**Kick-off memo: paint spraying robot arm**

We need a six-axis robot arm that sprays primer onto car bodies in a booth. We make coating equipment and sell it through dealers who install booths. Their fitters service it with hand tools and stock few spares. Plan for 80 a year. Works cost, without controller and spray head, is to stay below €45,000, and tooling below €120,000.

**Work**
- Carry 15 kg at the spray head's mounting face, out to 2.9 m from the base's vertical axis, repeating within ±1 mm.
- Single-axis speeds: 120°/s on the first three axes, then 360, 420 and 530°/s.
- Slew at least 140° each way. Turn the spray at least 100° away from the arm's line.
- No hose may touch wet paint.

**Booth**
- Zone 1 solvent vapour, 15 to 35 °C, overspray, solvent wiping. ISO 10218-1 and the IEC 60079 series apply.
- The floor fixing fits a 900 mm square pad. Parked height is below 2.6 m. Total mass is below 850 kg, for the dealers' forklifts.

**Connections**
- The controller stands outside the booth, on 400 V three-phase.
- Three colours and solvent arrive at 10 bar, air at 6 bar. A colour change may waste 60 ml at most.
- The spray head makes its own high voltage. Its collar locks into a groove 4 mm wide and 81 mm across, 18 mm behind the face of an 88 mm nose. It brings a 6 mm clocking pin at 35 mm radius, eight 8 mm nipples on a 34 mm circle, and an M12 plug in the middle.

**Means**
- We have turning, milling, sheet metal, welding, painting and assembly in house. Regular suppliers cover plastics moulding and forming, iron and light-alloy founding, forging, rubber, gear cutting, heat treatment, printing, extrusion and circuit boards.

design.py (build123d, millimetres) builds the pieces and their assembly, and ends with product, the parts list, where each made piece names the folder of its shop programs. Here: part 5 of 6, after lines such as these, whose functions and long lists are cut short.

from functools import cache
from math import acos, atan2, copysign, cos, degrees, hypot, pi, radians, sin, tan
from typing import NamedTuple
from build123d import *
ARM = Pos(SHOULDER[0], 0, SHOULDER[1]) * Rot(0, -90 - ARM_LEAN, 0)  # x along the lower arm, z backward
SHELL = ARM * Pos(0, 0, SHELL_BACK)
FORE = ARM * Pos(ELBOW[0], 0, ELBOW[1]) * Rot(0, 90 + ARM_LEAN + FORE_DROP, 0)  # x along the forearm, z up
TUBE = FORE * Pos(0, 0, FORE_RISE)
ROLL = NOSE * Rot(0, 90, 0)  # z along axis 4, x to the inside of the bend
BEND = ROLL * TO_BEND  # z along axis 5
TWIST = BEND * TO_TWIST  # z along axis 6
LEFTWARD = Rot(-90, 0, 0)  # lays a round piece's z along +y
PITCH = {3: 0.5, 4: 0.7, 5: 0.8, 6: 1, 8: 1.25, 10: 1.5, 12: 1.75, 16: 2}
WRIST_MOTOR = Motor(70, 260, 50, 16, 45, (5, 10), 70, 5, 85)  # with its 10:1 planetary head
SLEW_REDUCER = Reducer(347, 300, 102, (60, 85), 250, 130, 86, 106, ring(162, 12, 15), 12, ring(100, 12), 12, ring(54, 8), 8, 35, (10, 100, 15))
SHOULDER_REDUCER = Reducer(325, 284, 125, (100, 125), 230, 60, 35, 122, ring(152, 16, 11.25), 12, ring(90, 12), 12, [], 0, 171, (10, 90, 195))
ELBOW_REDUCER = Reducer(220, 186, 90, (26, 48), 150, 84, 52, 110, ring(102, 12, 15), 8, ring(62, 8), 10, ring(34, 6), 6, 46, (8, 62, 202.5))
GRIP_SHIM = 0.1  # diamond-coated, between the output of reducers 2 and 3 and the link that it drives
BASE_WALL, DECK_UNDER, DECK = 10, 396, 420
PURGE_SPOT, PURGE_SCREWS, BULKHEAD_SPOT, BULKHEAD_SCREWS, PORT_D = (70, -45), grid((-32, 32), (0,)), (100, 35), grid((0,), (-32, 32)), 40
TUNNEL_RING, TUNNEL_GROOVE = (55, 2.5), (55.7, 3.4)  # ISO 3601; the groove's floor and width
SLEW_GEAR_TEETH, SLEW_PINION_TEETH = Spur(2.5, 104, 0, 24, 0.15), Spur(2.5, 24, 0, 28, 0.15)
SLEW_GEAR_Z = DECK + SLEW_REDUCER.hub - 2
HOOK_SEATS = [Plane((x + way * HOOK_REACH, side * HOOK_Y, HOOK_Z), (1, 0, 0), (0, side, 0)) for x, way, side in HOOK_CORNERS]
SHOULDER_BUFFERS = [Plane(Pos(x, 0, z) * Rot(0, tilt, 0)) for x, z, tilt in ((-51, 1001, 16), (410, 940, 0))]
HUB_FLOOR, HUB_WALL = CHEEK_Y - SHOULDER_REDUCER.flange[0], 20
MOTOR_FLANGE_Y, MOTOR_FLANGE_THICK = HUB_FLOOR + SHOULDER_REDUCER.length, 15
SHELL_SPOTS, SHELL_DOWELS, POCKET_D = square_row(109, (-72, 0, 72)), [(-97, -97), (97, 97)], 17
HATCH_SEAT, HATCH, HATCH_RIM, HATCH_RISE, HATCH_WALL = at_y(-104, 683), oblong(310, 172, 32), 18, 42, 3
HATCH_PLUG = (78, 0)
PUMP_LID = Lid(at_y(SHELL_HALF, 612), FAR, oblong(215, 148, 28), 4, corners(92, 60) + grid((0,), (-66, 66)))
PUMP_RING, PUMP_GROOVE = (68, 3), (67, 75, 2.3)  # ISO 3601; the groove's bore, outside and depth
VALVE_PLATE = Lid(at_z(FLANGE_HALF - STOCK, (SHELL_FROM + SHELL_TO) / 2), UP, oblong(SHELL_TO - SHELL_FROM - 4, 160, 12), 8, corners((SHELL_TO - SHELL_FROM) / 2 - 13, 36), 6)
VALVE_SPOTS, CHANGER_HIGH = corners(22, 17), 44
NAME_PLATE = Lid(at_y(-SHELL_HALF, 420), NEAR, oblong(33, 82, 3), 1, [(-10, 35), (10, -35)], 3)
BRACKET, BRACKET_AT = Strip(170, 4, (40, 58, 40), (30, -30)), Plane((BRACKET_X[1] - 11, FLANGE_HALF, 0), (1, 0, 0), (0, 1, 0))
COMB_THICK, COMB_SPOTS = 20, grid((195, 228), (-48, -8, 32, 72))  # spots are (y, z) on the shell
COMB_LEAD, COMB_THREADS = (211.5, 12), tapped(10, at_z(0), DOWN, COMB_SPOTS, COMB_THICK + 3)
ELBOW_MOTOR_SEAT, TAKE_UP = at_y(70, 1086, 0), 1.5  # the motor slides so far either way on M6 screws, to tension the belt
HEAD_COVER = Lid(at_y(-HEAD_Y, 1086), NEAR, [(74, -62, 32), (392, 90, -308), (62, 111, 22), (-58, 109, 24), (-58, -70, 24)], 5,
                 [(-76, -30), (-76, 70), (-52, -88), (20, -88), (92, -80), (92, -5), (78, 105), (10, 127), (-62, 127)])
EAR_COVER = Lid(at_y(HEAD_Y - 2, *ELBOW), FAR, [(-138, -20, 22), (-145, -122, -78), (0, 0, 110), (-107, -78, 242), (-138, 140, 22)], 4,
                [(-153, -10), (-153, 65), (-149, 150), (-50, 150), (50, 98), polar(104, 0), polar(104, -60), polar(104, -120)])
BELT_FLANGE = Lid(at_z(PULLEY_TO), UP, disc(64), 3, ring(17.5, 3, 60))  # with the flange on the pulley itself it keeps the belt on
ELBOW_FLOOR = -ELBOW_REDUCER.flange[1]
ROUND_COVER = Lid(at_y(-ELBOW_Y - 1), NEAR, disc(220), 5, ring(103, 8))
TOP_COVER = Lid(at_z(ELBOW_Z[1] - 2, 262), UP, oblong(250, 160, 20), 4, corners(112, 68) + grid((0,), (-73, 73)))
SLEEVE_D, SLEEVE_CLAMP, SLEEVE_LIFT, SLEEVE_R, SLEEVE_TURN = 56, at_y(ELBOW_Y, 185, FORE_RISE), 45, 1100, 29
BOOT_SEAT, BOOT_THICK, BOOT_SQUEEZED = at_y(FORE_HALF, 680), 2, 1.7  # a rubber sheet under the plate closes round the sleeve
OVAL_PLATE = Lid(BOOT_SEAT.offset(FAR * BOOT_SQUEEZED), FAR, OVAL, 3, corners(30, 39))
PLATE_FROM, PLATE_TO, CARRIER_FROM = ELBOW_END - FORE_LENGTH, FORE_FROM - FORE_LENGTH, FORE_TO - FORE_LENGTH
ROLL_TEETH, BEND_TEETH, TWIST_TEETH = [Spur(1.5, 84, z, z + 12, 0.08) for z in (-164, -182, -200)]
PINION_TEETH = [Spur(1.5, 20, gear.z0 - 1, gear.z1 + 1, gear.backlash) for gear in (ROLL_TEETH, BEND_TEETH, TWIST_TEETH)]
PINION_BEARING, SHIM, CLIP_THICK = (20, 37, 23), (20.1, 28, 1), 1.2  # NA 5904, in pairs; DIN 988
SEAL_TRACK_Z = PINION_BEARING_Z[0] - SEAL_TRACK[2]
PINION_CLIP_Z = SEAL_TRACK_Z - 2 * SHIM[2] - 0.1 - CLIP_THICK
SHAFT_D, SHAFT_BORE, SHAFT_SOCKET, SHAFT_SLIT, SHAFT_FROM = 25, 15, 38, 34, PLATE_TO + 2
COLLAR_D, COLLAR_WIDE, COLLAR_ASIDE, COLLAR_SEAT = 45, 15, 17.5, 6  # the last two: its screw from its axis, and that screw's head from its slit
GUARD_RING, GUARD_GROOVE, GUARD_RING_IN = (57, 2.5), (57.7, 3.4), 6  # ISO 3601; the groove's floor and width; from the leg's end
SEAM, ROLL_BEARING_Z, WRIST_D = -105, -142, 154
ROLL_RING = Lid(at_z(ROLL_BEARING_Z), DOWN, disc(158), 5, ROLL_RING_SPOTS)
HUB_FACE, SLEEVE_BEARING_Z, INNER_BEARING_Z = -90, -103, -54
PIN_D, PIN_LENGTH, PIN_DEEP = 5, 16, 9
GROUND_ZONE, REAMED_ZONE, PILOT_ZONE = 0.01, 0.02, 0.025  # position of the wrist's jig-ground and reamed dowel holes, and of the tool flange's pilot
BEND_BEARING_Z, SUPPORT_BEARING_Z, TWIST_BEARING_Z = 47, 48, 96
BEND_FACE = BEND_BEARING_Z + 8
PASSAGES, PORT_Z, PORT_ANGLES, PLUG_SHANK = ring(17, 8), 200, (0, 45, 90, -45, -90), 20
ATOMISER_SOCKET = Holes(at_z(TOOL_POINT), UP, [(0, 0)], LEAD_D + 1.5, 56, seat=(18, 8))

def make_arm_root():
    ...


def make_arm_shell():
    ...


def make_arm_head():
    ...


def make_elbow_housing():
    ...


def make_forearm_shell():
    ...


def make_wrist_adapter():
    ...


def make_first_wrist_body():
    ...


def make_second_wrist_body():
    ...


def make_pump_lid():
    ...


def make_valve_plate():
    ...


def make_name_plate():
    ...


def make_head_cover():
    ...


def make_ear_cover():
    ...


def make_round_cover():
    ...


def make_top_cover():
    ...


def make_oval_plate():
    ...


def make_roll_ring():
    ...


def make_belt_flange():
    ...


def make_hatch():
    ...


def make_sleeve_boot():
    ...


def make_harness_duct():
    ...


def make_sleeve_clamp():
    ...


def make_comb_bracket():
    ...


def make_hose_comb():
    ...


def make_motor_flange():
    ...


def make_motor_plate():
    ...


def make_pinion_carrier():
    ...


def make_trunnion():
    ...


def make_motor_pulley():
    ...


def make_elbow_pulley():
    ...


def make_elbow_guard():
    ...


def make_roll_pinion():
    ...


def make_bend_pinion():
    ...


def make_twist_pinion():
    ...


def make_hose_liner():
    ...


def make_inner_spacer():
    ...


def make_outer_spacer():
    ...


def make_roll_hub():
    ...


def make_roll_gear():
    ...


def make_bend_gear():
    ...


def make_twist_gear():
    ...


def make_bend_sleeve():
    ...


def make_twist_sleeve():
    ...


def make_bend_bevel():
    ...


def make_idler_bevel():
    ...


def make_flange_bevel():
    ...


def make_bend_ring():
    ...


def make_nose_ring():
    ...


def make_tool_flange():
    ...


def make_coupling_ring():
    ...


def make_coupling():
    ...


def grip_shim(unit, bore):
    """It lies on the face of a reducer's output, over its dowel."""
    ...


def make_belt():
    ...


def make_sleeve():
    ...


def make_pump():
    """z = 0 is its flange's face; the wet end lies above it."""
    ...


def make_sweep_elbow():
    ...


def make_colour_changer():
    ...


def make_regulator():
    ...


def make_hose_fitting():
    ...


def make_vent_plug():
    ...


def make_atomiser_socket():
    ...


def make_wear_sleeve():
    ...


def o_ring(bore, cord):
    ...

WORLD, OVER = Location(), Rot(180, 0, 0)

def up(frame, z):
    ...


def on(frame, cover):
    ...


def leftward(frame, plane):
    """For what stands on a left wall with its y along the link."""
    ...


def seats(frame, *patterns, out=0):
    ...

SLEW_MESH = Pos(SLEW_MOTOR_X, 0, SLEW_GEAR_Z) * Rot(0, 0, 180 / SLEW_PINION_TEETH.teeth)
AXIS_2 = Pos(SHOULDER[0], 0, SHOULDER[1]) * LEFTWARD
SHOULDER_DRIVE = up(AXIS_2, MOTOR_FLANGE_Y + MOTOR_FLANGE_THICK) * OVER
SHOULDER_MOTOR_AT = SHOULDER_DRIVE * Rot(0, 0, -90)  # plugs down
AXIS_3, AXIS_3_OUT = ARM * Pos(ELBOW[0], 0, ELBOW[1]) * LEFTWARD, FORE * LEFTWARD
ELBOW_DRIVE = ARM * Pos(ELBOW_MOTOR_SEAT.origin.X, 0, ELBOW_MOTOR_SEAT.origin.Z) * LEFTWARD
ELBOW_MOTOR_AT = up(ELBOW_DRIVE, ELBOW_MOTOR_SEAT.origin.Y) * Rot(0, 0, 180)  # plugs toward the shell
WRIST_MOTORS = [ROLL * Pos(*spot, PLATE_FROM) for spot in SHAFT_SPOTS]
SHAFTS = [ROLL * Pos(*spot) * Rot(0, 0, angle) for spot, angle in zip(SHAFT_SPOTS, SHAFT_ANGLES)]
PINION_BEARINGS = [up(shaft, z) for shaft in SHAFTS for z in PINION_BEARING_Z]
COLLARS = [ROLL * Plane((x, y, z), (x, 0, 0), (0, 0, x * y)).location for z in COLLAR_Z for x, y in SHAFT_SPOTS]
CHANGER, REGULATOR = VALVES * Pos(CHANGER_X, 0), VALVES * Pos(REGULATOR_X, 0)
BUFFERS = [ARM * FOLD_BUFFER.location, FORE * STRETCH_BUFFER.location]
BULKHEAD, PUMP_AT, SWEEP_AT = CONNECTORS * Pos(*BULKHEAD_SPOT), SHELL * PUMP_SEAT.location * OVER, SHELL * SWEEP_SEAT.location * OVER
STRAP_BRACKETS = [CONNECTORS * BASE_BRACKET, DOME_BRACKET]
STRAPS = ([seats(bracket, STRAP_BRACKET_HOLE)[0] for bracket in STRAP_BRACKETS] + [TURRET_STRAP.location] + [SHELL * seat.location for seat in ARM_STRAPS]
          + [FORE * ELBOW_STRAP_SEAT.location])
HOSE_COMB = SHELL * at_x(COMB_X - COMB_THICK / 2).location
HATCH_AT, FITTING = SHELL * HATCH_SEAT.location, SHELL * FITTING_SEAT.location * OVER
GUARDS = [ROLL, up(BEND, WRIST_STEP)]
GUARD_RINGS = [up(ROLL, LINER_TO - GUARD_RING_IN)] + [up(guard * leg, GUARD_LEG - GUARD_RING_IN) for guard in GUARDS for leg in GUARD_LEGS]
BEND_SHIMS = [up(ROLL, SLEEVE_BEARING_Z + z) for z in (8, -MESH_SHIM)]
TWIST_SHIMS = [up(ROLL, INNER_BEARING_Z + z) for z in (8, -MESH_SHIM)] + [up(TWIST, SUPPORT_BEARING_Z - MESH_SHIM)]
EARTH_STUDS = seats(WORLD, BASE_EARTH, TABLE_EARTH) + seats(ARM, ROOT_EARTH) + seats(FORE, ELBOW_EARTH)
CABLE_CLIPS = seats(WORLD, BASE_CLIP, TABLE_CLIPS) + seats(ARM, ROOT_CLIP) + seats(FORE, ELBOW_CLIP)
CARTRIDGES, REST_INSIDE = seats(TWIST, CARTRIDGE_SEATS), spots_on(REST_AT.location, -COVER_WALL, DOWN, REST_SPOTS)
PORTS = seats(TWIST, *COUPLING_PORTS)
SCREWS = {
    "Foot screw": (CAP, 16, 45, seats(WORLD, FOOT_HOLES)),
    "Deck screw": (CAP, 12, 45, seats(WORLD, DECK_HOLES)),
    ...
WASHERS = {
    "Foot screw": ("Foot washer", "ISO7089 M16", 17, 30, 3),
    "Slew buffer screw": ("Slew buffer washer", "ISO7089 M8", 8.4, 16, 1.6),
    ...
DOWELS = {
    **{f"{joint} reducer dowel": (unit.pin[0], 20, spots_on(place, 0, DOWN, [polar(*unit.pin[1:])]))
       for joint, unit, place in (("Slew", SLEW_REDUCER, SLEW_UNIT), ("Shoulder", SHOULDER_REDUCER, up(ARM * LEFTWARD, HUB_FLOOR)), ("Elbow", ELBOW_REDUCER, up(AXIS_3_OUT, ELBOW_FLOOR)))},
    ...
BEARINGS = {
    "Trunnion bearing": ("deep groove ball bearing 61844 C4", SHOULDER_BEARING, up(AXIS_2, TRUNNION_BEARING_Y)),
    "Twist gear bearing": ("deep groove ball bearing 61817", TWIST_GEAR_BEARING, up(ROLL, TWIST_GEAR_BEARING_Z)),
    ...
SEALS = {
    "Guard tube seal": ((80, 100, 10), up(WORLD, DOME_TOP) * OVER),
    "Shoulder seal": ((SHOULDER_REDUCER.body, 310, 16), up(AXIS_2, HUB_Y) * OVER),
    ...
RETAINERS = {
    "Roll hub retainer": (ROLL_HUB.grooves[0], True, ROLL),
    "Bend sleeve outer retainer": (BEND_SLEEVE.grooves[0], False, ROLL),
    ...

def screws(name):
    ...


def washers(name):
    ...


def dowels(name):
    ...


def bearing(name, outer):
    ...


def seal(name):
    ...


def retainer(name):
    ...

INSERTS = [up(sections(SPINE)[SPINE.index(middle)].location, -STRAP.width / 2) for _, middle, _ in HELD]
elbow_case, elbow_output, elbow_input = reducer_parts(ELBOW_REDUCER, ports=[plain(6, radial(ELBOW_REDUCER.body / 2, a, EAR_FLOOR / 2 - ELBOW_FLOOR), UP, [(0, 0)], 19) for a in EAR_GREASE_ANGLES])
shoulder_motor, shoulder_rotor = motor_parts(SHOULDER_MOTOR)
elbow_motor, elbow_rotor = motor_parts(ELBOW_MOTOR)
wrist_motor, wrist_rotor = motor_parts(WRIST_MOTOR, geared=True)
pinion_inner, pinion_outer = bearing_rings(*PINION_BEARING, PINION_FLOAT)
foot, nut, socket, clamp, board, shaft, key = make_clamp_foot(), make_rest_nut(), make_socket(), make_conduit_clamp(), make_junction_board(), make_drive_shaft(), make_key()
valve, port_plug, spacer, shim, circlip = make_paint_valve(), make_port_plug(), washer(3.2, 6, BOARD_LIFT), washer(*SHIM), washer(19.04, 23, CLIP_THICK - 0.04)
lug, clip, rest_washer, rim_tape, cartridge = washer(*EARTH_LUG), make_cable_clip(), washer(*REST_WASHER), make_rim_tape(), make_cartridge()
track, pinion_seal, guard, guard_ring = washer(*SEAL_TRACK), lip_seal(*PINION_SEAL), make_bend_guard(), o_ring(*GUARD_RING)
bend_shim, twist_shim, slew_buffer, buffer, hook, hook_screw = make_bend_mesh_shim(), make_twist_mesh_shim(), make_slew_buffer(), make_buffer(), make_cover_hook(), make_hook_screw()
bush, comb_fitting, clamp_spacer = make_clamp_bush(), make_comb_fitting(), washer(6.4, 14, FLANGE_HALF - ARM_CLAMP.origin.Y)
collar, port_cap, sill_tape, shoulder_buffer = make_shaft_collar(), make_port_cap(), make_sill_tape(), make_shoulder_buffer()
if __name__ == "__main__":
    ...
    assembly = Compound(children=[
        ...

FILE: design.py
        up(ARM * LEFTWARD, HUB_FLOOR - GRIP_SHIM) * grip_shim(SHOULDER_REDUCER, 144),  # Shoulder grip shim-1
        SHOULDER_DRIVE * make_motor_flange(),  # Motor flange-1
        SHOULDER_MOTOR_AT * shoulder_motor,  # Shoulder motor-1
        SHOULDER_DRIVE * shoulder_rotor,  # Shoulder rotor-1
        AXIS_2 * make_trunnion(),  # Trunnion-1
        ARM * make_arm_root(),  # Arm root-1
        SHELL * make_arm_shell(),  # Arm shell-1
        HATCH_AT * make_hatch(),  # Service hatch-1
        HATCH_AT * Pos(*HATCH_PLUG, HATCH_RISE) * make_vent_plug(),  # Vent plug-1
        on(SHELL, NAME_PLATE) * make_name_plate(),  # Name plate-1
        on(SHELL, PUMP_LID) * make_pump_lid(),  # Pump lid-1
        PUMP_AT * make_pump(),  # Dosing pump-1
        up(PUMP_AT, PUMP_GROOVE[2] / 2) * o_ring(*PUMP_RING),  # Pump ring-1
        SWEEP_AT * make_sweep_elbow(),  # Sweep elbow-1
        FITTING * make_hose_fitting(),  # Hose fitting-1
        on(SHELL, VALVE_PLATE) * make_valve_plate(),  # Valve plate-1
        CHANGER * make_colour_changer(),  # Colour changer-1
        *[CHANGER * Pos(*spot, CHANGER_HIGH) * valve for spot in VALVE_SPOTS],  # Paint valve
        REGULATOR * make_regulator(),  # Air regulator-1
        SHELL * BRACKET_AT.location * make_comb_bracket(),  # Comb bracket-1
        HOSE_COMB * make_hose_comb(),  # Hose comb-1
        *[place * comb_fitting for place in seats(HOSE_COMB, COMB_THREADS)],  # Comb fitting
        ARM * make_arm_head(),  # Arm head-1
        on(ARM, HEAD_COVER) * make_head_cover(),  # Head cover-1
        on(ARM, EAR_COVER) * make_ear_cover(),  # Ear cover-1
        ARM * make_harness_duct(),  # Harness duct-1
        ELBOW_MOTOR_AT * elbow_motor,  # Elbow motor-1
        up(ELBOW_DRIVE, ELBOW_MOTOR_SEAT.origin.Y) * elbow_rotor,  # Elbow rotor-1
        ELBOW_DRIVE * make_motor_pulley(),  # Motor pulley-1
        on(ELBOW_DRIVE, BELT_FLANGE) * make_belt_flange(),  # Belt flange-1
        ARM * make_belt(),  # Toothed belt-1
        AXIS_3 * make_elbow_pulley(),  # Elbow pulley-1
        up(AXIS_3, ELBOW_FLOOR) * elbow_case,  # Elbow reducer case-1
        up(AXIS_3_OUT, ELBOW_FLOOR) * elbow_output,  # Elbow reducer output-1
        up(AXIS_3, ELBOW_FLOOR) * elbow_input,  # Elbow reducer input-1
        up(AXIS_3_OUT, ELBOW_FLOOR - GRIP_SHIM) * grip_shim(ELBOW_REDUCER, 88),  # Elbow grip shim-1
        FORE * make_elbow_housing(),  # Elbow housing-1
        AXIS_3_OUT * make_elbow_guard(),  # Elbow guard tube-1
        on(FORE, ROUND_COVER) * make_round_cover(),  # Round cover-1
        on(FORE, TOP_COVER) * make_top_cover(),  # Top cover-1
        leftward(FORE, SLEEVE_CLAMP) * make_sleeve_clamp(),  # Sleeve clamp-1
        FORE * make_sleeve(),  # Hose sleeve-1
        ROLL * make_motor_plate(),  # Motor plate-1
        *[place * wrist_motor for place in WRIST_MOTORS],  # Wrist motor
        *[up(place, PLATE_FROM) * wrist_rotor for place in SHAFTS],  # Wrist rotor
        *[up(place, SHAFT_FROM) * shaft for place in SHAFTS],  # Drive shaft
        *[place * collar for place in COLLARS],  # Shaft collar
        TUBE * make_forearm_shell(),  # Forearm shell-1
        on(TUBE, OVAL_PLATE) * make_oval_plate(),  # Oval plate-1
        TUBE * BOOT_SEAT.location * make_sleeve_boot(),  # Sleeve boot-1
        ROLL * make_pinion_carrier(),  # Pinion carrier-1
        ROLL * make_hose_liner(),  # Hose liner-1
        *[place * guard for place in GUARDS],  # Bend guard
        *[place * guard_ring for place in GUARD_RINGS],  # Guard ring
        SHAFTS[0] * make_roll_pinion(),  # Roll pinion-1
        SHAFTS[1] * make_bend_pinion(),  # Bend pinion-1
        SHAFTS[2] * make_twist_pinion(),  # Twist pinion-1
        *[place * key for place in SHAFTS],  # Pinion key
        *[place * pinion_inner for place in PINION_BEARINGS],  # Pinion bearing inner
        *[place * pinion_outer for place in PINION_BEARINGS],  # Pinion bearing outer
        *[up(place, SEAL_TRACK_Z) * track for place in SHAFTS],  # Seal track
        *[up(place, CARRIER_FROM) * pinion_seal for place in SHAFTS],  # Pinion seal
        *[up(place, SEAL_TRACK_Z - k * (SHIM[2] + 0.03)) * shim for place in SHAFTS for k in (1, 2)],  # Shim
        *[up(place, PINION_CLIP_Z + 0.02) * circlip for place in SHAFTS],  # Circlip
        ROLL * make_wrist_adapter(),  # Wrist adapter-1
        on(ROLL, ROLL_RING) * make_roll_ring(),  # Roll ring-1
        ROLL * make_roll_hub(),  # Roll hub-1
        ROLL * make_roll_gear(),  # Roll gear-1
        ROLL * make_bend_gear(),  # Bend gear-1
        ROLL * make_twist_gear(),  # Twist gear-1
        ROLL * make_bend_sleeve(),  # Bend sleeve-1
        ROLL * make_twist_sleeve(),  # Twist sleeve-1
        *[place * bend_shim for place in BEND_SHIMS],  # Bend mesh shim
        *[place * twist_shim for place in TWIST_SHIMS],  # Twist mesh shim
        ROLL * make_first_wrist_body(),  # First wrist body-1
        BEND * make_bend_ring(),  # Bend ring-1
        BEND * make_bend_bevel(),  # Bend bevel-1
        BEND * make_idler_bevel(),  # Idler bevel-1
        BEND * make_second_wrist_body(),  # Second wrist body-1
        up(BEND, BEND_FACE + 1) * make_wear_sleeve(),  # Wear sleeve-1
        TWIST * make_nose_ring(),  # Nose ring-1
        TWIST * make_flange_bevel(),  # Flange bevel-1
        TWIST * make_inner_spacer(),  # Inner spacer-1
        TWIST * make_outer_spacer(),  # Outer spacer-1
        TWIST * make_tool_flange(),  # Tool flange-1
        TWIST * make_coupling_ring(),  # Coupling ring-1
        TWIST * make_coupling(),  # Coupling-1
        *[place * cartridge for place in CARTRIDGES],  # Hose cartridge
        seats(TWIST, ATOMISER_SOCKET)[0] * make_atomiser_socket(),  # Atomiser socket-1
        *[place * port_cap for place in PORTS[:2]],  # Port cap
        *[place * port_plug for place in PORTS[2:]],  # Port plug
        *washers("Foot screw"),  # Foot washer
        *washers("Slew buffer screw"),  # Slew buffer washer
        *washers("Turret screw"),  # Turret washer
        *washers("Shoulder rim screw"),  # Shoulder rim washer
        *washers("Lower shell screw"),  # Lower shell washer
        *washers("Upper shell screw"),  # Upper shell washer
        *washers("Forearm screw"),  # Forearm washer
        *washers("Hub screw"),  # Hub washer
        *washers("Elbow hub screw"),  # Elbow hub washer
        *washers("Pinch screw"),  # Pinch washer
        *washers("Elbow motor screw"),  # Elbow motor washer
        *washers("Sleeve clamp screw"),  # Sleeve clamp washer
        bearing("Trunnion bearing", outer=False),  # Trunnion bearing inner-1
        bearing("Trunnion bearing", outer=True),  # Trunnion bearing outer-1
        bearing("Twist gear bearing", outer=False),  # Twist gear bearing inner-1
        bearing("Twist gear bearing", outer=True),  # Twist gear bearing outer-1
        bearing("Roll bearing", outer=False),  # Roll bearing inner-1
        bearing("Roll bearing", outer=True),  # Roll bearing outer-1
        bearing("Bend sleeve bearing", outer=False),  # Bend sleeve bearing inner-1
        bearing("Bend sleeve bearing", outer=True),  # Bend sleeve bearing outer-1
        bearing("Twist sleeve bearing", outer=False),  # Twist sleeve bearing inner-1
        bearing("Twist sleeve bearing", outer=True),  # Twist sleeve bearing outer-1
        bearing("Bend bearing", outer=False),  # Bend bearing inner-1
        bearing("Bend bearing", outer=True),  # Bend bearing outer-1
        bearing("Idler bearing", outer=False),  # Idler bearing inner-1
        bearing("Idler bearing", outer=True),  # Idler bearing outer-1
        bearing("Flange bearing", outer=False),  # Flange bearing inner-1
        bearing("Flange bearing", outer=True),  # Flange bearing outer-1
        bearing("Flange support bearing", outer=False),  # Flange support bearing inner-1
        bearing("Flange support bearing", outer=True),  # Flange support bearing outer-1
        seal("Guard tube seal"),  # Guard tube seal-1
        seal("Shoulder seal"),  # Shoulder seal-1
        seal("Trunnion seal"),  # Trunnion seal-1
        seal("Elbow seal"),  # Elbow seal-1
        seal("Roll seal"),  # Roll seal-1
        seal("Bend seal"),  # Bend seal-1
        seal("Flange seal"),  # Flange seal-1
        retainer("Roll hub retainer"),  # Roll hub retainer-1
        retainer("Bend sleeve outer retainer"),  # Bend sleeve outer retainer-1
        retainer("Bend sleeve inner retainer"),  # Bend sleeve inner retainer-1
        retainer("Twist sleeve retainer"),  # Twist sleeve retainer-1
        retainer("Idler retainer"),  # Idler retainer-1
        *dowels("Slew reducer dowel"),  # Slew reducer dowel
        *dowels("Shoulder reducer dowel"),  # Shoulder reducer dowel
        *dowels("Elbow reducer dowel"),  # Elbow reducer dowel
        *dowels("Turret dowel"),  # Turret dowel
        *dowels("Lower shell dowel"),  # Lower shell dowel
        *dowels("Upper shell dowel"),  # Upper shell dowel
        *dowels("Forearm dowel"),  # Forearm dowel
        *dowels("Carrier dowel"),  # Carrier dowel
        *dowels("Bend dowel"),  # Bend dowel
        *dowels("Roll gear dowel"),  # Roll gear dowel
        *dowels("Bend gear dowel"),  # Bend gear dowel
        *dowels("Twist gear dowel"),  # Twist gear dowel
        *dowels("Tool flange dowel"),  # Tool flange dowel
        *dowels("Tool dowel"),  # Tool dowel
        *dowels("Coupling dowel"),  # Coupling dowel
        *screws("Foot screw"),  # Foot screw
        *screws("Deck screw"),  # Deck screw
        *screws("Slew buffer screw"),  # Slew buffer screw
        *screws("Slew drain plug"),  # Slew drain plug
        *screws("Slew grease plug"),  # Slew grease plug
        *screws("Shoulder grease plug"),  # Shoulder grease plug
        *screws("Elbow grease plug"),  # Elbow grease plug
        *screws("Harness bracket screw"),  # Harness bracket screw
        *screws("Harness clamp screw"),  # Harness clamp screw
        *screws("Earth screw"),  # Earth screw
        *screws("Clip screw"),  # Clip screw
        *screws("Slew guard screw"),  # Slew guard screw
        *screws("Connector plate screw"),  # Connector plate screw
        *screws("Socket screw"),  # Socket screw
        *screws("Port screw"),  # Port screw
        *screws("Conduit fitting screw"),  # Conduit fitting screw
        *screws("Slew rim screw"),  # Slew rim screw
        *screws("Slew gear screw"),  # Slew gear screw
        *screws("Slew motor screw"),  # Slew motor screw
        *screws("Slew pinion screw"),  # Slew pinion screw
        *screws("Turret screw"),  # Turret screw
        *screws("Cover screw"),  # Cover screw
        *screws("Rest screw"),  # Rest screw
        *screws("Top panel screw"),  # Top panel screw
        *screws("Turret clamp screw"),  # Turret clamp screw
        *screws("Turret board screw"),  # Turret board screw
        *screws("Shoulder rim screw"),  # Shoulder rim screw
        *screws("Shoulder motor screw"),  # Shoulder motor screw
        *screws("Trunnion screw"),  # Trunnion screw
        *screws("Hub screw"),  # Hub screw
        *screws("Lower shell screw"),  # Lower shell screw
        *screws("Upper shell screw"),  # Upper shell screw
        *screws("Hatch screw"),  # Hatch screw
        *screws("Pump lid screw"),  # Pump lid screw
        *screws("Pump screw"),  # Pump screw
        *screws("Valve plate screw"),  # Valve plate screw
        *screws("Valve block screw"),  # Valve block screw
        *screws("Name plate screw"),  # Name plate screw
        *screws("Arm clamp screw"),  # Arm clamp screw
        *screws("Clamp plate screw"),  # Clamp plate screw
        *screws("Comb screw"),  # Comb screw
        *screws("Comb bracket screw"),  # Comb bracket screw
        *screws("Clamp ring screw"),  # Clamp ring screw
        *screws("Pinch screw"),  # Pinch screw
        *screws("Hose fitting screw"),  # Hose fitting screw
        *screws("Elbow motor screw"),  # Elbow motor screw
        *screws("Motor pulley screw"),  # Motor pulley screw
        *screws("Belt flange screw"),  # Belt flange screw
        *screws("Elbow rim screw"),  # Elbow rim screw
        *screws("Elbow pulley screw"),  # Elbow pulley screw
        *screws("Head cover screw"),  # Head cover screw
        *screws("Duct screw"),  # Duct screw
        *screws("Ear plug"),  # Ear plug
        *screws("Elbow hub screw"),  # Elbow hub screw
        *screws("Elbow guard screw"),  # Elbow guard screw
        *screws("Elbow cover screw"),  # Elbow cover screw
        *screws("Sleeve clamp screw"),  # Sleeve clamp screw
        *screws("Gearhead screw"),  # Gearhead screw
        *screws("Elbow board screw"),  # Elbow board screw
        *screws("Forearm screw"),  # Forearm screw
        *screws("Oval plate screw"),  # Oval plate screw
        *screws("Rear collar screw"),  # Rear collar screw
        *screws("Front collar screw"),  # Front collar screw
        *screws("Forearm plug"),  # Forearm plug
        *screws("Carrier screw"),  # Carrier screw
        *screws("Liner screw"),  # Liner screw
        *screws("Skirt screw"),  # Skirt screw
        *screws("Adapter plug"),  # Adapter plug
        *screws("Corner plug"),  # Corner plug
        *screws("Roll ring screw"),  # Roll ring screw
        *screws("Roll gear screw"),  # Roll gear screw
        *screws("Bend gear screw"),  # Bend gear screw
        *screws("Twist gear screw"),  # Twist gear screw
        *screws("Roll hub screw"),  # Roll hub screw
        *screws("First pocket screw"),  # First pocket screw
        *screws("First body plug"),  # First body plug
        *screws("First grease plug"),  # First grease plug
        *screws("Bend ring screw"),  # Bend ring screw
        *screws("Second pocket screw"),  # Second pocket screw
        *screws("Second body plug"),  # Second body plug
        *screws("Second grease plug"),  # Second grease plug
        *screws("Nose ring screw"),  # Nose ring screw
        *screws("Tool flange screw"),  # Tool flange screw
        *screws("Coupling ring screw"),  # Coupling ring screw
        *screws("Coupling screw"),  # Coupling screw
    ])

    COUNTS = {**{name: len(row[-1]) for name, row in (SCREWS | DOWELS).items()}, "Harness socket": 2, "Rest nut": 2, "Paint valve": len(VALVE_SPOTS), "Port cap": 2, "Port plug": len(PORTS) - 2,
              "Wrist motor": 3, "Wrist rotor": 3, "Drive shaft": 3, "Pinion key": 3, "Circlip": 3, "Pinion bearing outer": 6, "Pinion seal": 3, "Rest washer": 2, "Hose cartridge": len(PASSAGES),
              "Hook screw": len(HOOK_SEATS), "Comb fitting": len(COMB_SPOTS), "Clamp spacer": 2, "Sill tape": 2, "Shoulder buffer": len(SHOULDER_BUFFERS), **{row[0]: len(SCREWS[name][-1]) for name, row in WASHERS.items()}}

    def copies(names):
        """All copies of the pieces in a list of names; a name that ends in a number is that one copy."""
        return [copy for name in names.split(", ") for copy in ([name] if name[-1].isdigit() else [f"{name}-{k + 1}" for k in range(COUNTS.get(name, 1))])]

    def toward(frame, x=0, y=0, z=0):
        return [round(c, 5) for c in (frame * Pos(x, y, z)).position - frame.position]

    def spot(frame, z=0):
        return [round(c, 3) for c in up(frame, z).position]

    def made(material, finish, *names):
        return {name: {"folder": name.lower().replace(" ", "_"), "material": material, "finish": finish} for name in names}

    def bought(name, finish, material, grams, **more):
        return {"bought": name, "finish": finish, "material": material, "grams": grams, **more}

    def female(size, z0, z1, spots):
        return [{"male": False, "d": size, "pitch": PITCH[size], "from": [x, y, z0], "to": [x, y, z1]} for x, y in spots]

    def male(size, length):
        return [{"male": True, "d": size, "pitch": PITCH[size], "from": [0, 0, 0], "to": [0, 0, -length]}]

    def reducer(joint, name, unit, kg):
        into = female(unit.in_screw, unit.hub, unit.hub - 2 * unit.in_screw - 2, unit.in_spots)
        return {f"{joint} reducer case": bought(name, "blackened steel", "steel", 470 * kg),
                f"{joint} reducer output": bought(name, "steel", "steel", 495 * kg, threads=female(unit.out_screw, 0, 2 * unit.out_screw, unit.out_spots)),
                f"{joint} reducer input": bought(name, "steel", "steel", 35 * kg, **({"threads": into} if into else {}))}

    def motor(joint, name, kg, **more):
        return {f"{joint} motor": bought(name, "black paint", "steel", 750 * kg, **more), f"{joint} rotor": bought(name, "steel", "steel", 250 * kg)}

    def pinned(pilot, holes, zone):
        """Dowel holes in close position; pilot: diameter and z of the register that they are measured from."""
        face, register = spot(holes.places()[0] * Pos(0, PIN_D)), [0, pilot[0] / 2, pilot[1]]
        bores = [{"at": spot(place, -holes.depth / 2), "d": holes.d, "size": "H7", "position": zone} for place in holes.places()]
        return {"datums": [face, register], "features": bores if len(bores) > 1 else [{"at": register, "position": PILOT_ZONE}, *bores]}

    def land(chain, k):
        """The middle of a turned piece's first (0) or last (-2) land."""
        return chain[k][0], (chain[k][1] + chain[k + 1][1]) / 2

    def hinge(name, on_body, moves, frame, z=0, way=1, **more):
        return {"name": name, "type": "hinge", "on": on_body, "moves": moves, "at": spot(frame, z), "axis": toward(frame, z=way), **more}

    def couple(follows, drive, ratio, between, **more):
        return {"follows": follows, "drive": drive, "ratio": ratio, "between": copies(between), **more}

    def put(names, frame, z, x=0):
        """They come from so far along the frame's z or x."""
        reach = Vector(x, 0, z)
        return [{"put": [names] if names[0] == "@" else copies(names), "from": toward(frame, *reach.normalized()), "travel": round(reach.length)}]

    def driven(names, reach=0):
        """Screws and dowels, one step for all that point the same way; washers go first."""
        ways = {}
        for name in names.split(", "):
            *_, length, places = (SCREWS | DOWELS)[name]
            for piece in (WASHERS[name][0], name) if name in WASHERS else (name,):
                for copy, place in zip(copies(piece), places):
                    ways.setdefault((piece == name, tuple(toward(place, z=1)), reach or length + 12), []).append(copy)
        return [{"put": together, "from": list(way), "travel": travel} for (_, way, travel), together in sorted(ways.items(), key=lambda item: item[0][0])]

    def earthed(k, clips, reach):
        """A stud and its clips, which come in over the stud."""
        stud = EARTH_STUDS[k - 1]
        steps = put(f"Earth lug-{k}", stud, reach) + put(f"Earth screw-{k}", stud, reach)
        for n in clips:
            over = [round(c, 3) for c in stud.position - CABLE_CLIPS[n - 1].position]
            steps += [{"put": [f"Cable clip-{n}"], "path": [toward(stud, z=25), over, toward(stud, z=reach)]}] + put(f"Clip screw-{n}", stud, reach)
        return steps

    def pocketed(name):
        """A shell's washers and screws are laid into their pockets from the side."""
        steps = {}
        for piece, lift in ((WASHERS[name][0], 3), (name, 48)):
            for copy, place, (y, z) in zip(copies(piece), SCREWS[name][-1], SHELL_SPOTS):
                aside = toward(SHELL, y=70 * y / abs(y)) if abs(y) > abs(z) else toward(SHELL, z=70 * z / abs(z))
                steps.setdefault((piece, *aside), {"put": [], "path": [toward(place, z=lift), aside]})["put"].append(copy)
        return list(steps.values())

    def strapped(k, reach, aside=0):
        """A harness clamp is closed round its insert and screwed to its seat; aside: how far it first moves, to pass an opening."""
        (clamp, insert), seat = STRAP_PAIRS[k - 1], STRAPS[k - 1]
        way = [toward(seat, z=5), toward(seat, y=aside), toward(seat, z=reach)] if aside else [toward(seat, z=reach)]
        return group(f"harness clamp {k}", clamp, put(insert, INSERTS[k - 1], 30)) + [{"put": [f"@harness clamp {k}"], "path": way}] + put(f"Harness clamp screw-{k}", seat, reach)

    def bracketed(k):
        place = STRAP_BRACKETS[k - 1]
        return put(f"Harness bracket-{k}", place, 30) + put(f"Harness bracket screw-{2 * k - 1}, Harness bracket screw-{2 * k}", place, 25) + strapped(k, 30)

    def stuck(k):
        return put(f"Buffer-{k}", BUFFERS[k - 1], 25)

    def wound(names, how="wound"):
        return [{"put": copies(names), "in_place": how}]

    def group(name, first, *later):
        return [{"group": name, "steps": [{"put": [first] if first[0] == "@" else copies(first)}, *sum(later, [])]}]

    def rings(name):
        return f"{name} inner, {name} outer"

    CREAM, STONE, GREY, SILVER, DARK = "#ddd9c8 paint", "#bfbcb2 paint", "#85888b paint", "#a9acaf paint", "#5c5f63 paint"
    WRIST_RATIO = -ROLL_TEETH.teeth / PINION_TEETH[0].teeth

    DOWEL_SEATS = {"Turret dowel": "Turret", "Lower shell dowel": "Arm root", "Upper shell dowel": "Arm shell", "Forearm dowel": "Motor plate", "Carrier dowel": "Forearm shell", "Bend dowel": "Bend bevel",
                   "Tool dowel": "Tool flange", "Coupling dowel": "Coupling ring", **{f"{joint} reducer dowel": f"{joint} reducer output" for joint in ("Slew", "Shoulder", "Elbow")},
                   "Roll gear dowel": "Roll hub", "Bend gear dowel": "Bend sleeve", "Twist gear dowel": "Twist sleeve", "Tool flange dowel": "Flange bevel"}
    PINION_NAMES = ("Roll pinion", "Bend pinion", "Twist pinion")
    STRAP_PAIRS = list(zip([f"Harness clamp-{k}" for k in range(1, 6)] + ["Elbow harness clamp-1"], copies("Riser insert-1, Riser insert-2, Arm insert-1, Arm insert-2, Arm insert-3, Elbow insert")))

    def shaft_body(k, shims):
        return copies(f"{PINION_NAMES[k]}, Wrist rotor-{k + 1}, Drive shaft-{k + 1}, Pinion key-{k + 1}, Circlip-{k + 1}, Pinion bearing inner-{2 * k + 1}, Pinion bearing inner-{2 * k + 2}, "
                      f"Seal track-{k + 1}, Shaft collar-{k + 1}, Shaft collar-{k + 4}, Rear collar screw-{k + 1}, Front collar screw-{k + 1}") + [f"Shim-{n}" for n in shims]

    def pinion_steps(k):
        """A sleeve over the teeth presses the front bearing in by its outer ring; then the pinion's head stands on the anvil, and the rear bearing is pressed by both rings."""
        return (put(f"@pinion {k + 1}", ROLL, 110) + put(f"Pinion bearing inner-{2 * k + 1}, Pinion bearing outer-{2 * k + 1}", ROLL, -80)
                + put(f"Seal track-{k + 1}", ROLL, -60) + put(f"Pinion seal-{k + 1}", ROLL, -60)
                + put(f"Shim-{2 * k + 1}", ROLL, -50) + put(f"Shim-{2 * k + 2}", ROLL, -50) + wound(f"Circlip-{k + 1}") + put(f"Pinion key-{k + 1}", SHAFTS[k], 0, x=20))

    product = {
        "name": "Six-axis painting robot",
        "yearly": 80,
        "pieces": {
            **made("mild steel S235", DARK, "Floor plate"),
            **made("cast iron", DARK, "Base"),
            **made("ductile iron", DARK, "Turntable"),
            **made("aluminium A356", GREY, "Turret", "Arm root", "Arm head", "Elbow housing", "Wrist adapter"),
            **made("aluminium A356", STONE, "Arm shell"),
            **made("aluminium A356", CREAM, "Forearm shell"),
            **made("aluminium A356", SILVER, "First wrist body", "Second wrist body"),
            **made("ABS static-dissipative", CREAM, "Right cover", "Left cover"),
            **made("PA12 conductive", STONE, "Service hatch"),
            **made("PA12 conductive", "#34363a plastic", "Sleeve clamp"),
            **made("acetal (POM) conductive", "#34363a plastic", "Conduit clamp", "Hose comb"),
            **made("stainless steel 304", "stainless steel", "Conduit rest", "Harness bracket"),
            **made("aluminium 5052-H32", GREY, "Top panel", "Head cover", "Ear cover", "Top cover", "Motor plate", "Clamp foot", "Comb bracket", "Clamp plate", "Oval plate"),
            **made("aluminium 5052-H32", STONE, "Pump lid"),
            **made("rubber FKM", "black rubber", "Sleeve boot"),
            **made("rubber EPDM", "black rubber", "Riser insert", "Arm insert", "Elbow insert"),
            **made("aluminium 5052-H32", DARK, "Connector plate", "Valve plate", "Name plate"),
            **made("aluminium 6061-T6", GREY, "Round cover"),
            **made("aluminium 6061-T6", "aluminium", "Slew guard tube", "Elbow guard tube", "Motor flange", "Pinion carrier", "Motor pulley", "Elbow pulley", "Hose tunnel"),
            **made("aluminium 7075-T6", SILVER, "Roll hub", "Bend ring"),
            **made("mild steel S235", "steel", "Roll ring", "Belt flange"),
            **made("steel C45", "blackened steel", "Drive shaft"),
            **made("aluminium 7075-T6", "aluminium", "Trunnion", "Coupling ring"),
            **made("case-hardening steel 16MnCr5", "steel", "Slew gear", "Slew pinion", *PINION_NAMES, "Roll gear", "Bend gear", "Twist gear", "Bend sleeve", "Twist sleeve",
                   "Bend bevel", "Idler bevel", "Flange bevel"),
            **made("stainless steel 303", "stainless steel", "Nose ring", "Tool flange"),
            **made("aluminium 6061-T6", "black anodised", "Coupling"),
            **made("PA12", "white plastic", "Bend guard", "Harness duct", "Cover hook", "Turret comb", "Elbow comb"),
            **made("stainless spring steel 301", "stainless steel", "Bend mesh shim", "Twist mesh shim"),
            **made("steel C45", "steel", "Inner spacer", "Outer spacer"),
            **made("acetal (POM)", "white plastic", "Hose liner"),
            **made("FR4", "green", "Junction board"),
            **reducer("Slew", "hollow cycloidal reducer 35:1, 1960 Nm, size 200C", SLEW_REDUCER, 56),
            **reducer("Shoulder", "cycloidal reducer 171:1, 3130 Nm, size 320E", SHOULDER_REDUCER, 44),
            **reducer("Elbow", "hollow cycloidal reducer 46:1, 830 Nm", ELBOW_REDUCER, 16),
            "Shoulder grip shim": bought("diamond-coated friction shim 144 x 228 x 0.1, with holes for twelve M12 screws and a dowel", "nickel", "steel", 18),
            "Elbow grip shim": bought("diamond-coated friction shim 88 x 148 x 0.1, with holes for eight M10 screws and a dowel", "nickel", "steel", 8),
            **motor("Slew", "AC servo motor 400 V 4.2 kW, 13.5 Nm, with 24 V brake, absolute encoder and thermal protector", 22),
            **motor("Shoulder", "AC servo motor 400 V 6 kW, 22 Nm, up to 4000 rpm, with 24 V brake, absolute encoder and thermal protector", 26),
            **motor("Elbow", "AC servo motor 400 V 2 kW, 6.4 Nm, with 24 V brake, absolute encoder and thermal protector", 9),
            **motor("Wrist", "AC servo gear motor 400 V 600 W, planetary 10:1, 18 Nm, with 24 V brake, absolute encoder and thermal protector", 3, threads=female(WRIST_MOTOR.screw, 0, -12, WRIST_MOTOR.spots())),
            "Toothed belt": bought("toothed belt HTD 896-8M-20", "black rubber", "rubber", 105),
            "Harness socket": bought("heavy-duty panel socket Han 16B with modular inserts, 500 V, 40 A and 16 A", "grey paint", "aluminium", 260),
            "Purge unit": bought("purge unit certified for Zone 1, with 2 bar regulator, 24 V purge and exhaust valves, 1 mbar holding regulator, 5 mbar relief vent, exhaust flow switch and two-channel 0.5 mbar pressure switch",
                                 "aluminium", "aluminium", 650, threads=female(5, 0, 12, PURGE_SCREWS)),
            "Hose bulkhead": bought("19-way lead-through with a 60 mm spigot, for unbroken 4 and 6 mm hoses and a 7 mm cable", "stainless steel", "stainless steel", 900, threads=female(5, 0, 12, BULKHEAD_SCREWS)),
            "Conduit fitting": bought("conductive flange fitting with gland seat for corrugated conduit NW70", "black plastic", "PA6", 200),
            "Hose gland": bought("18-way sealing insert for 4 and 6 mm hoses and a 7 mm cable", "black rubber", "rubber FKM", 170),
            "Clamp bush": bought("conductive slit clamping bush for corrugated conduit NW70", "#34363a plastic", "PA6", 65),
            "Clamp spacer": bought("spacer 6.4 x 14 x 18", "aluminium", "aluminium", 6),
            "Comb fitting": bought("hose gland M10 for 6 mm hose", "nickel", "brass", 18, threads=male(10, 12)),
            "Buffer": bought("polyurethane buffer pad 120 x 40 x 25, 90 Shore A, 0.35 kJ", "black rubber", "rubber PU", 144),
            "Shoulder buffer": bought("polyurethane block buffer 200 x 50 x 50, 95 Shore A, 2.3 kJ", "black rubber", "rubber PU", 600),
            "Slew buffer": bought("polyurethane block buffer 100 x 75 x 75 on a steel foot, 90 Shore A, 2 kJ", "black rubber", "rubber PU", 1000),
            "Harness clamp": bought("band clamp DIN 3016, 70 x 20", "zinc steel", "steel", 70),
            "Elbow harness clamp": bought("band clamp DIN 3016, 40 x 20", "zinc steel", "steel", 42),
            "Hook screw": bought("shoulder screw ISO 7379, 8 x 10, M6", "blackened steel", "steel", 11, threads=male(6, 11)),
            "Dosing pump": bought("flanged paint dosing gear pump 3 cc with vented lantern and its servo", "stainless steel", "stainless steel", 4200),
            "Sweep elbow": bought("push-in elbow M5 with throttle, for 4 mm hose", "nickel", "brass", 12, threads=male(5, 5)),
            "Hose fitting": bought("two-way bulkhead plate with elbows for 6 mm hose", "stainless steel", "stainless steel", 220),
            "Colour changer": bought("colour changer block for four valves", "#3a3c3f paint", "stainless steel", 1500, threads=female(12, CHANGER_HIGH, CHANGER_HIGH - 14, VALVE_SPOTS)),
            "Paint valve": bought("air-piloted paint valve cartridge", "#1f6f9f paint", "aluminium", 60, threads=male(12, 10)),
            "Air regulator": bought("piloted air regulator G1/4", "#3a3c3f paint", "aluminium", 480),
            "Atomiser socket": bought("screw-in socket M12, 8 poles, 60 V 2 A, IP67", "nickel", "brass", 14, threads=male(12, 12)),
            **{name: {"bought": f"ORING {bore}x{cord}"} for name, (bore, cord) in (("Guard ring", GUARD_RING), ("Tunnel ring", TUNNEL_RING), ("Pump ring", PUMP_RING))},
            "Wear sleeve": bought("hardened shaft sleeve 134.4 x 135 x 9", "stainless steel", "stainless steel", 9),
            "Seal track": bought("hardened inner ring LR20x25x12.5, 20 x 25 x 12.5", "steel", "steel", 17),
            "Pinion seal": {"bought": "lip seal DIN 3760, 25 x 40 x 7", "finish": "black rubber", "material": "rubber FKM"},
            "Hose sleeve": bought("conductive corrugated hose sleeve NW48", "#34363a plastic", "TPE", 230),
            "Vent plug": bought("snap-in blanking plug, airtight, for a 16 mm hole", "black rubber", "rubber", 6),
            "Port plug": bought("port plug M10 with collar and captive seal", "stainless steel", "stainless steel", 23, threads=male(10, PLUG_SHANK)),
            "Port cap": bought("air fitting M10 with captive seal and cap", "#6a2c91 paint", "aluminium", 24, threads=male(10, PLUG_SHANK)),
            "Earth lug": bought("ring terminal M6 for two 6 mm2 earth wires", "tin", "copper", 2),
            "Cable clip": bought("rubber-lined cable clamp DIN 3016, for a 5 mm cable", "zinc steel", "steel", 4),
            "Hose cartridge": bought("push-in cartridge with barbs and seal for 6 mm hose, in a 10 mm bore", "stainless steel", "stainless steel", 4),
            **{f"{side} lip tape": bought("self-adhesive EPDM foam tape 7 x 6", "black rubber", "EPDM foam", 12) for side in ("Right", "Left")},
            "Rim tape": bought("self-adhesive EPDM foam tape 5 x 3", "black rubber", "EPDM foam", 2),
            "Sill tape": bought("self-adhesive EPDM foam tape 20 x 10", "black rubber", "EPDM foam", 12),
            "Rest nut": {"bought": "ISO7040 M5"},
            "Rest washer": bought("large washer ISO 7093, 5.3 x 15 x 1.2", "steel", "steel", 1.5),
            **{name: {"bought": kind, "finish": "steel", "material": "steel"} for name, kind, *_ in WASHERS.values()},
            "Board spacer": bought("spacer 3.2 x 6 x 8", "white plastic", "PA6", 0.2),
            "Pinion key": bought("parallel key DIN 6885 A 5 x 5 x 22", "steel", "steel", 4),
            "Shaft collar": bought("one-piece clamp collar 25 x 45 x 15 for an M6 screw of class 12.9", "blackened steel", "steel", 115,
                                   threads=[{"male": False, "d": 6, "pitch": PITCH[6], "from": [-0.75, -COLLAR_ASIDE, 0], "to": [-14, -COLLAR_ASIDE, 0]}]),
            "Shim": bought("shim ring DIN 988 20 x 28 x 1", "steel", "steel", 2.3),
            "Circlip": bought("spiral retaining ring for a 19 mm groove", "steel", "spring steel", 1, flexible=True),
            **{f"Pinion bearing {side}": {"bought": "needle roller bearing NA5904 C3, 20 x 37 x 23", "finish": "steel", "material": "steel"} for side in ("inner", "outer")},
            **{f"{name} {side}": {"bought": f"{kind}, {' x '.join(map(str, sizes))}", "finish": "steel", "material": "steel"} for name, (kind, sizes, _) in BEARINGS.items() for side in ("inner", "outer")},
            **{name: {"bought": f"lip seal {' x '.join(map(str, sizes))}", "finish": "black rubber", "material": "rubber FKM"} for name, (sizes, _) in SEALS.items()},
            **{name: {"bought": f"spiral retaining ring for a {groove[0]} mm groove", "finish": "steel", "material": "spring steel", "flexible": True} for name, (groove, _, _) in RETAINERS.items()},
            **{name: {"bought": f"{standard} M{size}x{length}"} for name, (standard, size, length, _) in SCREWS.items()},
            **{name: {"bought": f"ISO2338 {d}x{length}"} for name, (d, length, _) in DOWELS.items()},
        },
        "bodies": {
            "base": copies("Floor plate, Base"),
            "turret": copies("Turntable, Turret, Right cover, Left cover, Top panel, Slew reducer case, Slew motor, Guard tube seal, Shoulder reducer case, Motor flange, Shoulder motor, Trunnion, "
                             "Trunnion bearing inner, Clamp foot-1, Conduit clamp-1, Clamp ring screw-1, Clamp ring screw-2, Junction board-1, Board spacer-1, Board spacer-2, Board spacer-3, Board spacer-4, Turret dowel, Slew rim screw, Slew motor screw, "
                             "Right lip tape, Left lip tape, Rim tape-1, Rim tape-2, Earth lug-2, Earth screw-2, Cable clip-2, Cable clip-3, Clip screw-2, Clip screw-3, Pinch washer-1, Pinch screw-1, Rest washer, "
                             "Sill tape, Slew grease plug, Shoulder grease plug, Turret washer, Shoulder rim washer, Turret comb, Harness bracket-2, Harness bracket screw-3, Harness bracket screw-4, "
                             "Harness clamp-2, Harness clamp-3, Harness clamp screw-2, Harness clamp screw-3, Riser insert-2, Arm insert-1, "
                             "Shoulder buffer, Cover hook-1, Cover hook-2, Cover hook-3, Cover hook-4, Hook screw, Clamp bush-1, "
                             "Conduit rest, Rest screw, Rest nut, Turret screw, Cover screw, Top panel screw, Turret clamp screw, Turret board screw, Shoulder rim screw, Shoulder motor screw, Trunnion screw"),
            "arm": copies("Arm root, Arm shell, Arm head, Shoulder reducer output, Shoulder seal, Trunnion bearing outer, Service hatch, Vent plug, Name plate, Pump lid, Dosing pump, Hose fitting, "
                          "Valve plate, Colour changer, Paint valve, Air regulator, Hose comb, Comb bracket, Comb bracket screw, Clamp foot-2, Conduit clamp-2, Clamp ring screw-3, Clamp ring screw-4, Head cover, Ear cover, Elbow motor, Toothed belt, Elbow reducer case, Lower shell dowel, "
                          "Upper shell dowel, Hub screw, Lower shell screw, Upper shell screw, Hatch screw, Pump lid screw, Pump screw, Valve plate screw, Valve block screw, Name plate screw, "
                          "Pump ring, Sweep elbow, Elbow grease plug, Lower shell washer, Upper shell washer, Harness clamp-4, Harness clamp-5, Harness clamp screw-4, Harness clamp screw-5, Arm insert-2, Arm insert-3, "
                          "Trunnion seal, Shoulder reducer dowel, Shoulder grip shim, Buffer-1, Clamp bush-2, Clamp plate, Clamp spacer, Clamp plate screw, Comb fitting, Harness duct, Duct screw, Ear plug, "
                          "Earth lug-3, Earth screw-3, Cable clip-4, Clip screw-4, Pinch washer-2, Pinch screw-2, Hub washer, Elbow motor washer, Arm clamp screw, Comb screw, Hose fitting screw, Elbow motor screw, Elbow rim screw, Head cover screw"),
            "forearm": copies("Elbow housing, Forearm shell, Wrist adapter, Elbow reducer output, Elbow seal, Elbow guard tube, Round cover, Top cover, Sleeve clamp, Hose sleeve, Motor plate, Wrist motor, "
                              "Elbow reducer dowel, Elbow grip shim, Buffer-2, Sleeve boot, Corner plug, Guard ring-1, Pinion seal, Forearm washer, Elbow comb, Elbow harness clamp, Elbow insert, Harness clamp screw-6, "
                              "Junction board-2, Board spacer-5, Board spacer-6, Board spacer-7, Board spacer-8, Oval plate, Pinion carrier, Hose liner, Pinion bearing outer, Twist gear bearing outer, "
                              "Roll bearing outer, Roll ring, Roll seal, Forearm dowel, Carrier dowel, Elbow hub screw, Elbow guard screw, Elbow cover screw, Sleeve clamp screw, Gearhead screw, "
                              "Earth lug-4, Earth screw-4, Cable clip-5, Clip screw-5, Elbow hub washer, Sleeve clamp washer, Liner screw, Elbow board screw, Forearm screw, Forearm plug, Oval plate screw, Carrier screw, Skirt screw, Adapter plug, Roll ring screw"),
            "first body": copies("First wrist body, Roll hub, Roll gear, Roll bearing inner, Bend sleeve bearing outer, Roll hub retainer, Bend bearing outer, Bend ring, Bend seal, Roll gear screw, Roll gear dowel, "
                                 "Roll hub screw, First pocket screw, First body plug, Bend ring screw, Bend guard-1, Guard ring-2, Guard ring-3, First grease plug"),
            "second body": copies("Second wrist body, Bend bevel, Bend bearing inner, Idler bearing outer, Flange bearing outer, Nose ring, Flange seal, Bend dowel, Second pocket screw, Second body plug, Nose ring screw, "
                                  "Bend guard-2, Guard ring-4, Guard ring-5, Wear sleeve, Flange support bearing outer, Outer spacer, Second grease plug"),
            "flange": copies("Tool flange, Flange bevel, Flange bearing inner, Coupling ring, Coupling, Hose cartridge, Port cap, Port plug, Tool dowel, Tool flange screw, Coupling ring screw, Coupling screw, "
                             "Flange support bearing inner, Inner spacer, Twist mesh shim-3, Coupling dowel, Atomiser socket, Tool flange dowel"),
            "slew input": copies("Slew gear, Slew reducer input, Slew gear screw"),
            "slew rotor": copies("Slew rotor, Slew pinion, Slew pinion screw"),
            "shoulder rotor": copies("Shoulder rotor, Shoulder reducer input"),
            "elbow input": copies("Elbow pulley, Elbow reducer input, Elbow pulley screw"),
            "elbow rotor": copies("Elbow rotor, Motor pulley, Motor pulley screw, Belt flange, Belt flange screw"),
            "bend sleeve": copies("Bend sleeve, Bend gear, Bend gear screw, Bend gear dowel, Bend sleeve bearing inner, Twist sleeve bearing outer, Bend sleeve outer retainer, Bend sleeve inner retainer, Bend mesh shim-1, Bend mesh shim-2"),
            "twist sleeve": copies("Twist sleeve, Twist gear, Twist gear screw, Twist gear dowel, Twist sleeve bearing inner, Twist gear bearing inner, Twist sleeve retainer, Twist mesh shim-1, Twist mesh shim-2"),
            "idler": copies("Idler bevel, Idler bearing inner, Idler retainer"),
            "roll shaft": shaft_body(0, (1, 2)),
            "bend shaft": shaft_body(1, (4,)),
            "twist shaft": shaft_body(2, ()),
            "bend shim": copies("Shim-3"),
            "first twist shim": copies("Shim-5"),
            "second twist shim": copies("Shim-6"),
        },
        "joins": [[*copies(pair), "press"] for pair in (
            "Guard tube seal, Turntable", "Shoulder seal, Arm root", "Elbow seal, Elbow housing", "Roll seal, Wrist adapter", "Bend seal, Bend ring", "Flange seal, Nose ring",
            "Trunnion bearing outer, Arm root", "Trunnion seal, Arm root", "Twist gear bearing inner, Twist gear",
            "Hose gland, Conduit fitting", "Hose sleeve, Sleeve clamp", "Wear sleeve, Second wrist body", *[f"{copy}, Coupling" for copy in copies("Hose cartridge")],
            *[f"{copy}, {seat}" for pin, seat in DOWEL_SEATS.items() for copy in copies(pin)],
            *[f"{copy}, Pinion carrier" for copy in copies("Pinion seal")], *[f"{piece}-{k + 1}, {name}" for piece in ("Seal track", "Pinion key") for k, name in enumerate(PINION_NAMES)],
            *[f"Pinion bearing outer-{k + 1}, Pinion carrier" for k in range(6)], *[f"Pinion bearing inner-{k + 1}, {PINION_NAMES[k // 2]}" for k in range(6)])]
        + [[*copies("Vent plug, Service hatch"), "snap"]] + [[f"Clamp bush-{k}", f"Conduit clamp-{k}", "clamp"] for k in (1, 2)]
        + [[f"Drive shaft-{k}", *copies(other), "clamp"] for k, name in enumerate(PINION_NAMES, 1) for other in (f"Shaft collar-{k}", f"Shaft collar-{k + 3}", f"Wrist rotor-{k}", name)]
        + [[*pair, "clamp"] for pair in STRAP_PAIRS]
        + [[*copies(pair), "glue"] for pair in ("Shoulder buffer-1, Turret", "Shoulder buffer-2, Turret", "Buffer-1, Arm head", "Buffer-2, Elbow housing")]
        + [[f"Cover hook-{k}", cover, "glue"] for k, cover in enumerate(["Right cover-1"] * 2 + ["Left cover-1"] * 2, 1)]
        + [[*copies(pair), "glue"] for pair in ("Right lip tape, Turret", "Left lip tape, Turret", "Rim tape-1, Turntable", "Rim tape-2, Turntable",
                                               "Sill tape-1, Turntable", "Sill tape-2, Turntable")],
        "joints": [  # The controller keeps each axis within its range, and axes 1 to 3 have buffers within a degree beyond it.
            # It also keeps the sum of axes 4, 5 and 6, which is the twist of the hoses and the atomiser's cable, within 360 degrees each way; they take it up over the 1.4 m of wrist and sleeve.
            hinge("axis 1", "base", "turret", WORLD, DECK, range=[-160, 160]),
            hinge("axis 2", "turret", "arm", AXIS_2, range=[-27, 133]),
            hinge("axis 3", "arm", "forearm", AXIS_3, way=-1, range=[0, 170]),
            hinge("axis 4", "forearm", "first body", ROLL, ROLL_BEARING_Z, range=[-540, 540]),
            hinge("axis 5", "first body", "second body", BEND, BEND_BEARING_Z, range=[-540, 540]),
            hinge("axis 6", "second body", "flange", TWIST, TWIST_BEARING_Z, range=[-540, 540]),
            hinge("slew input", "turret", "slew input", WORLD, SLEW_GEAR_Z),
            hinge("slew rotor", "turret", "slew rotor", SLEW_MESH),
            hinge("shoulder rotor", "turret", "shoulder rotor", AXIS_2, MOTOR_FLANGE_Y),
            hinge("elbow input", "arm", "elbow input", AXIS_3, way=-1),
            hinge("elbow rotor", "arm", "elbow rotor", ELBOW_DRIVE, way=-1),
            hinge("bend sleeve", "first body", "bend sleeve", ROLL, SLEEVE_BEARING_Z),
            hinge("idler", "second body", "idler", BEND, BEND_BEARING_Z),
            hinge("twist sleeve", "bend sleeve", "twist sleeve", ROLL, INNER_BEARING_Z),
            hinge("roll shaft", "forearm", "roll shaft", SHAFTS[0], CARRIER_FROM),
            hinge("bend shim", "forearm", "bend shim", SHAFTS[1], CARRIER_FROM),
            hinge("bend shaft", "bend shim", "bend shaft", SHAFTS[1], CARRIER_FROM),
            hinge("first twist shim", "forearm", "first twist shim", SHAFTS[2], CARRIER_FROM),
            hinge("second twist shim", "first twist shim", "second twist shim", SHAFTS[2], CARRIER_FROM),
            hinge("twist shaft", "second twist shim", "twist shaft", SHAFTS[2], CARRIER_FROM),
        ],
        "couples": [
            couple("slew input", "axis 1", SLEW_REDUCER.ratio, "Slew reducer input, Slew reducer output", unit=True),
            couple("slew rotor", "slew input", -SLEW_GEAR_TEETH.teeth / SLEW_PINION_TEETH.teeth, "Slew pinion, Slew gear"),
            couple("shoulder rotor", "axis 2", SHOULDER_REDUCER.ratio, "Shoulder reducer input, Shoulder reducer output", unit=True),
            couple("elbow input", "axis 3", ELBOW_REDUCER.ratio, "Elbow reducer input, Elbow reducer output", unit=True),
            {"follows": "elbow rotor", "drive": "elbow input", "between": copies("Motor pulley, Elbow pulley"), "belt": "Toothed belt-1"},
            couple("bend sleeve", "axis 5", 1, "Bend sleeve, Bend bevel"),
            couple("idler", "axis 6", 1, "Idler bevel, Flange bevel"),
            couple("twist sleeve", "idler", 1, "Twist sleeve, Idler bevel"),
            couple("roll shaft", "axis 4", WRIST_RATIO, "Roll pinion, Roll gear"),
            couple("bend shim", "axis 4", WRIST_RATIO, "Bend pinion, Bend gear"),
            couple("bend shaft", "bend sleeve", WRIST_RATIO, "Bend pinion, Bend gear"),
            couple("first twist shim", "axis 4", WRIST_RATIO, "Twist pinion, Twist gear"),
            couple("second twist shim", "bend sleeve", WRIST_RATIO, "Twist pinion, Twist gear"),
            couple("twist shaft", "twist sleeve", WRIST_RATIO, "Twist pinion, Twist gear"),
        ],
        "drives": [  # motor torque x ratio x efficiency, or what the reducer bears; rated holds the payload at full stretch, and peak speeds it up in 0.4 s
            {"joint": "axis 1", "by": copies("Slew motor, Slew rotor"), "rated": 1740, "peak": 4900, "speed": 120, "brake": True},
            {"joint": "axis 2", "by": copies("Shoulder motor, Shoulder rotor"), "rated": 3130, "peak": 7800, "speed": 120, "brake": True},
            {"joint": "axis 3", "by": copies("Elbow motor, Elbow rotor"), "rated": 815, "peak": 2000, "speed": 120, "brake": True},
            {"joint": "axis 4", "by": ["Wrist motor-1", "Wrist rotor-1"], "rated": 72, "peak": 200, "speed": 360, "brake": True},
            {"joint": "axis 5", "by": ["Wrist motor-2", "Wrist rotor-2"], "rated": 70, "peak": 195, "speed": 420, "brake": True, "with": "axis 4"},
            # The motor of axis 6 turns with axis 5 as well as with axis 4
            {"joint": "axis 6", "by": ["Wrist motor-3", "Wrist rotor-3"], "rated": 68, "peak": 190, "speed": 530, "brake": True, "with": "axis 4"},
        ],
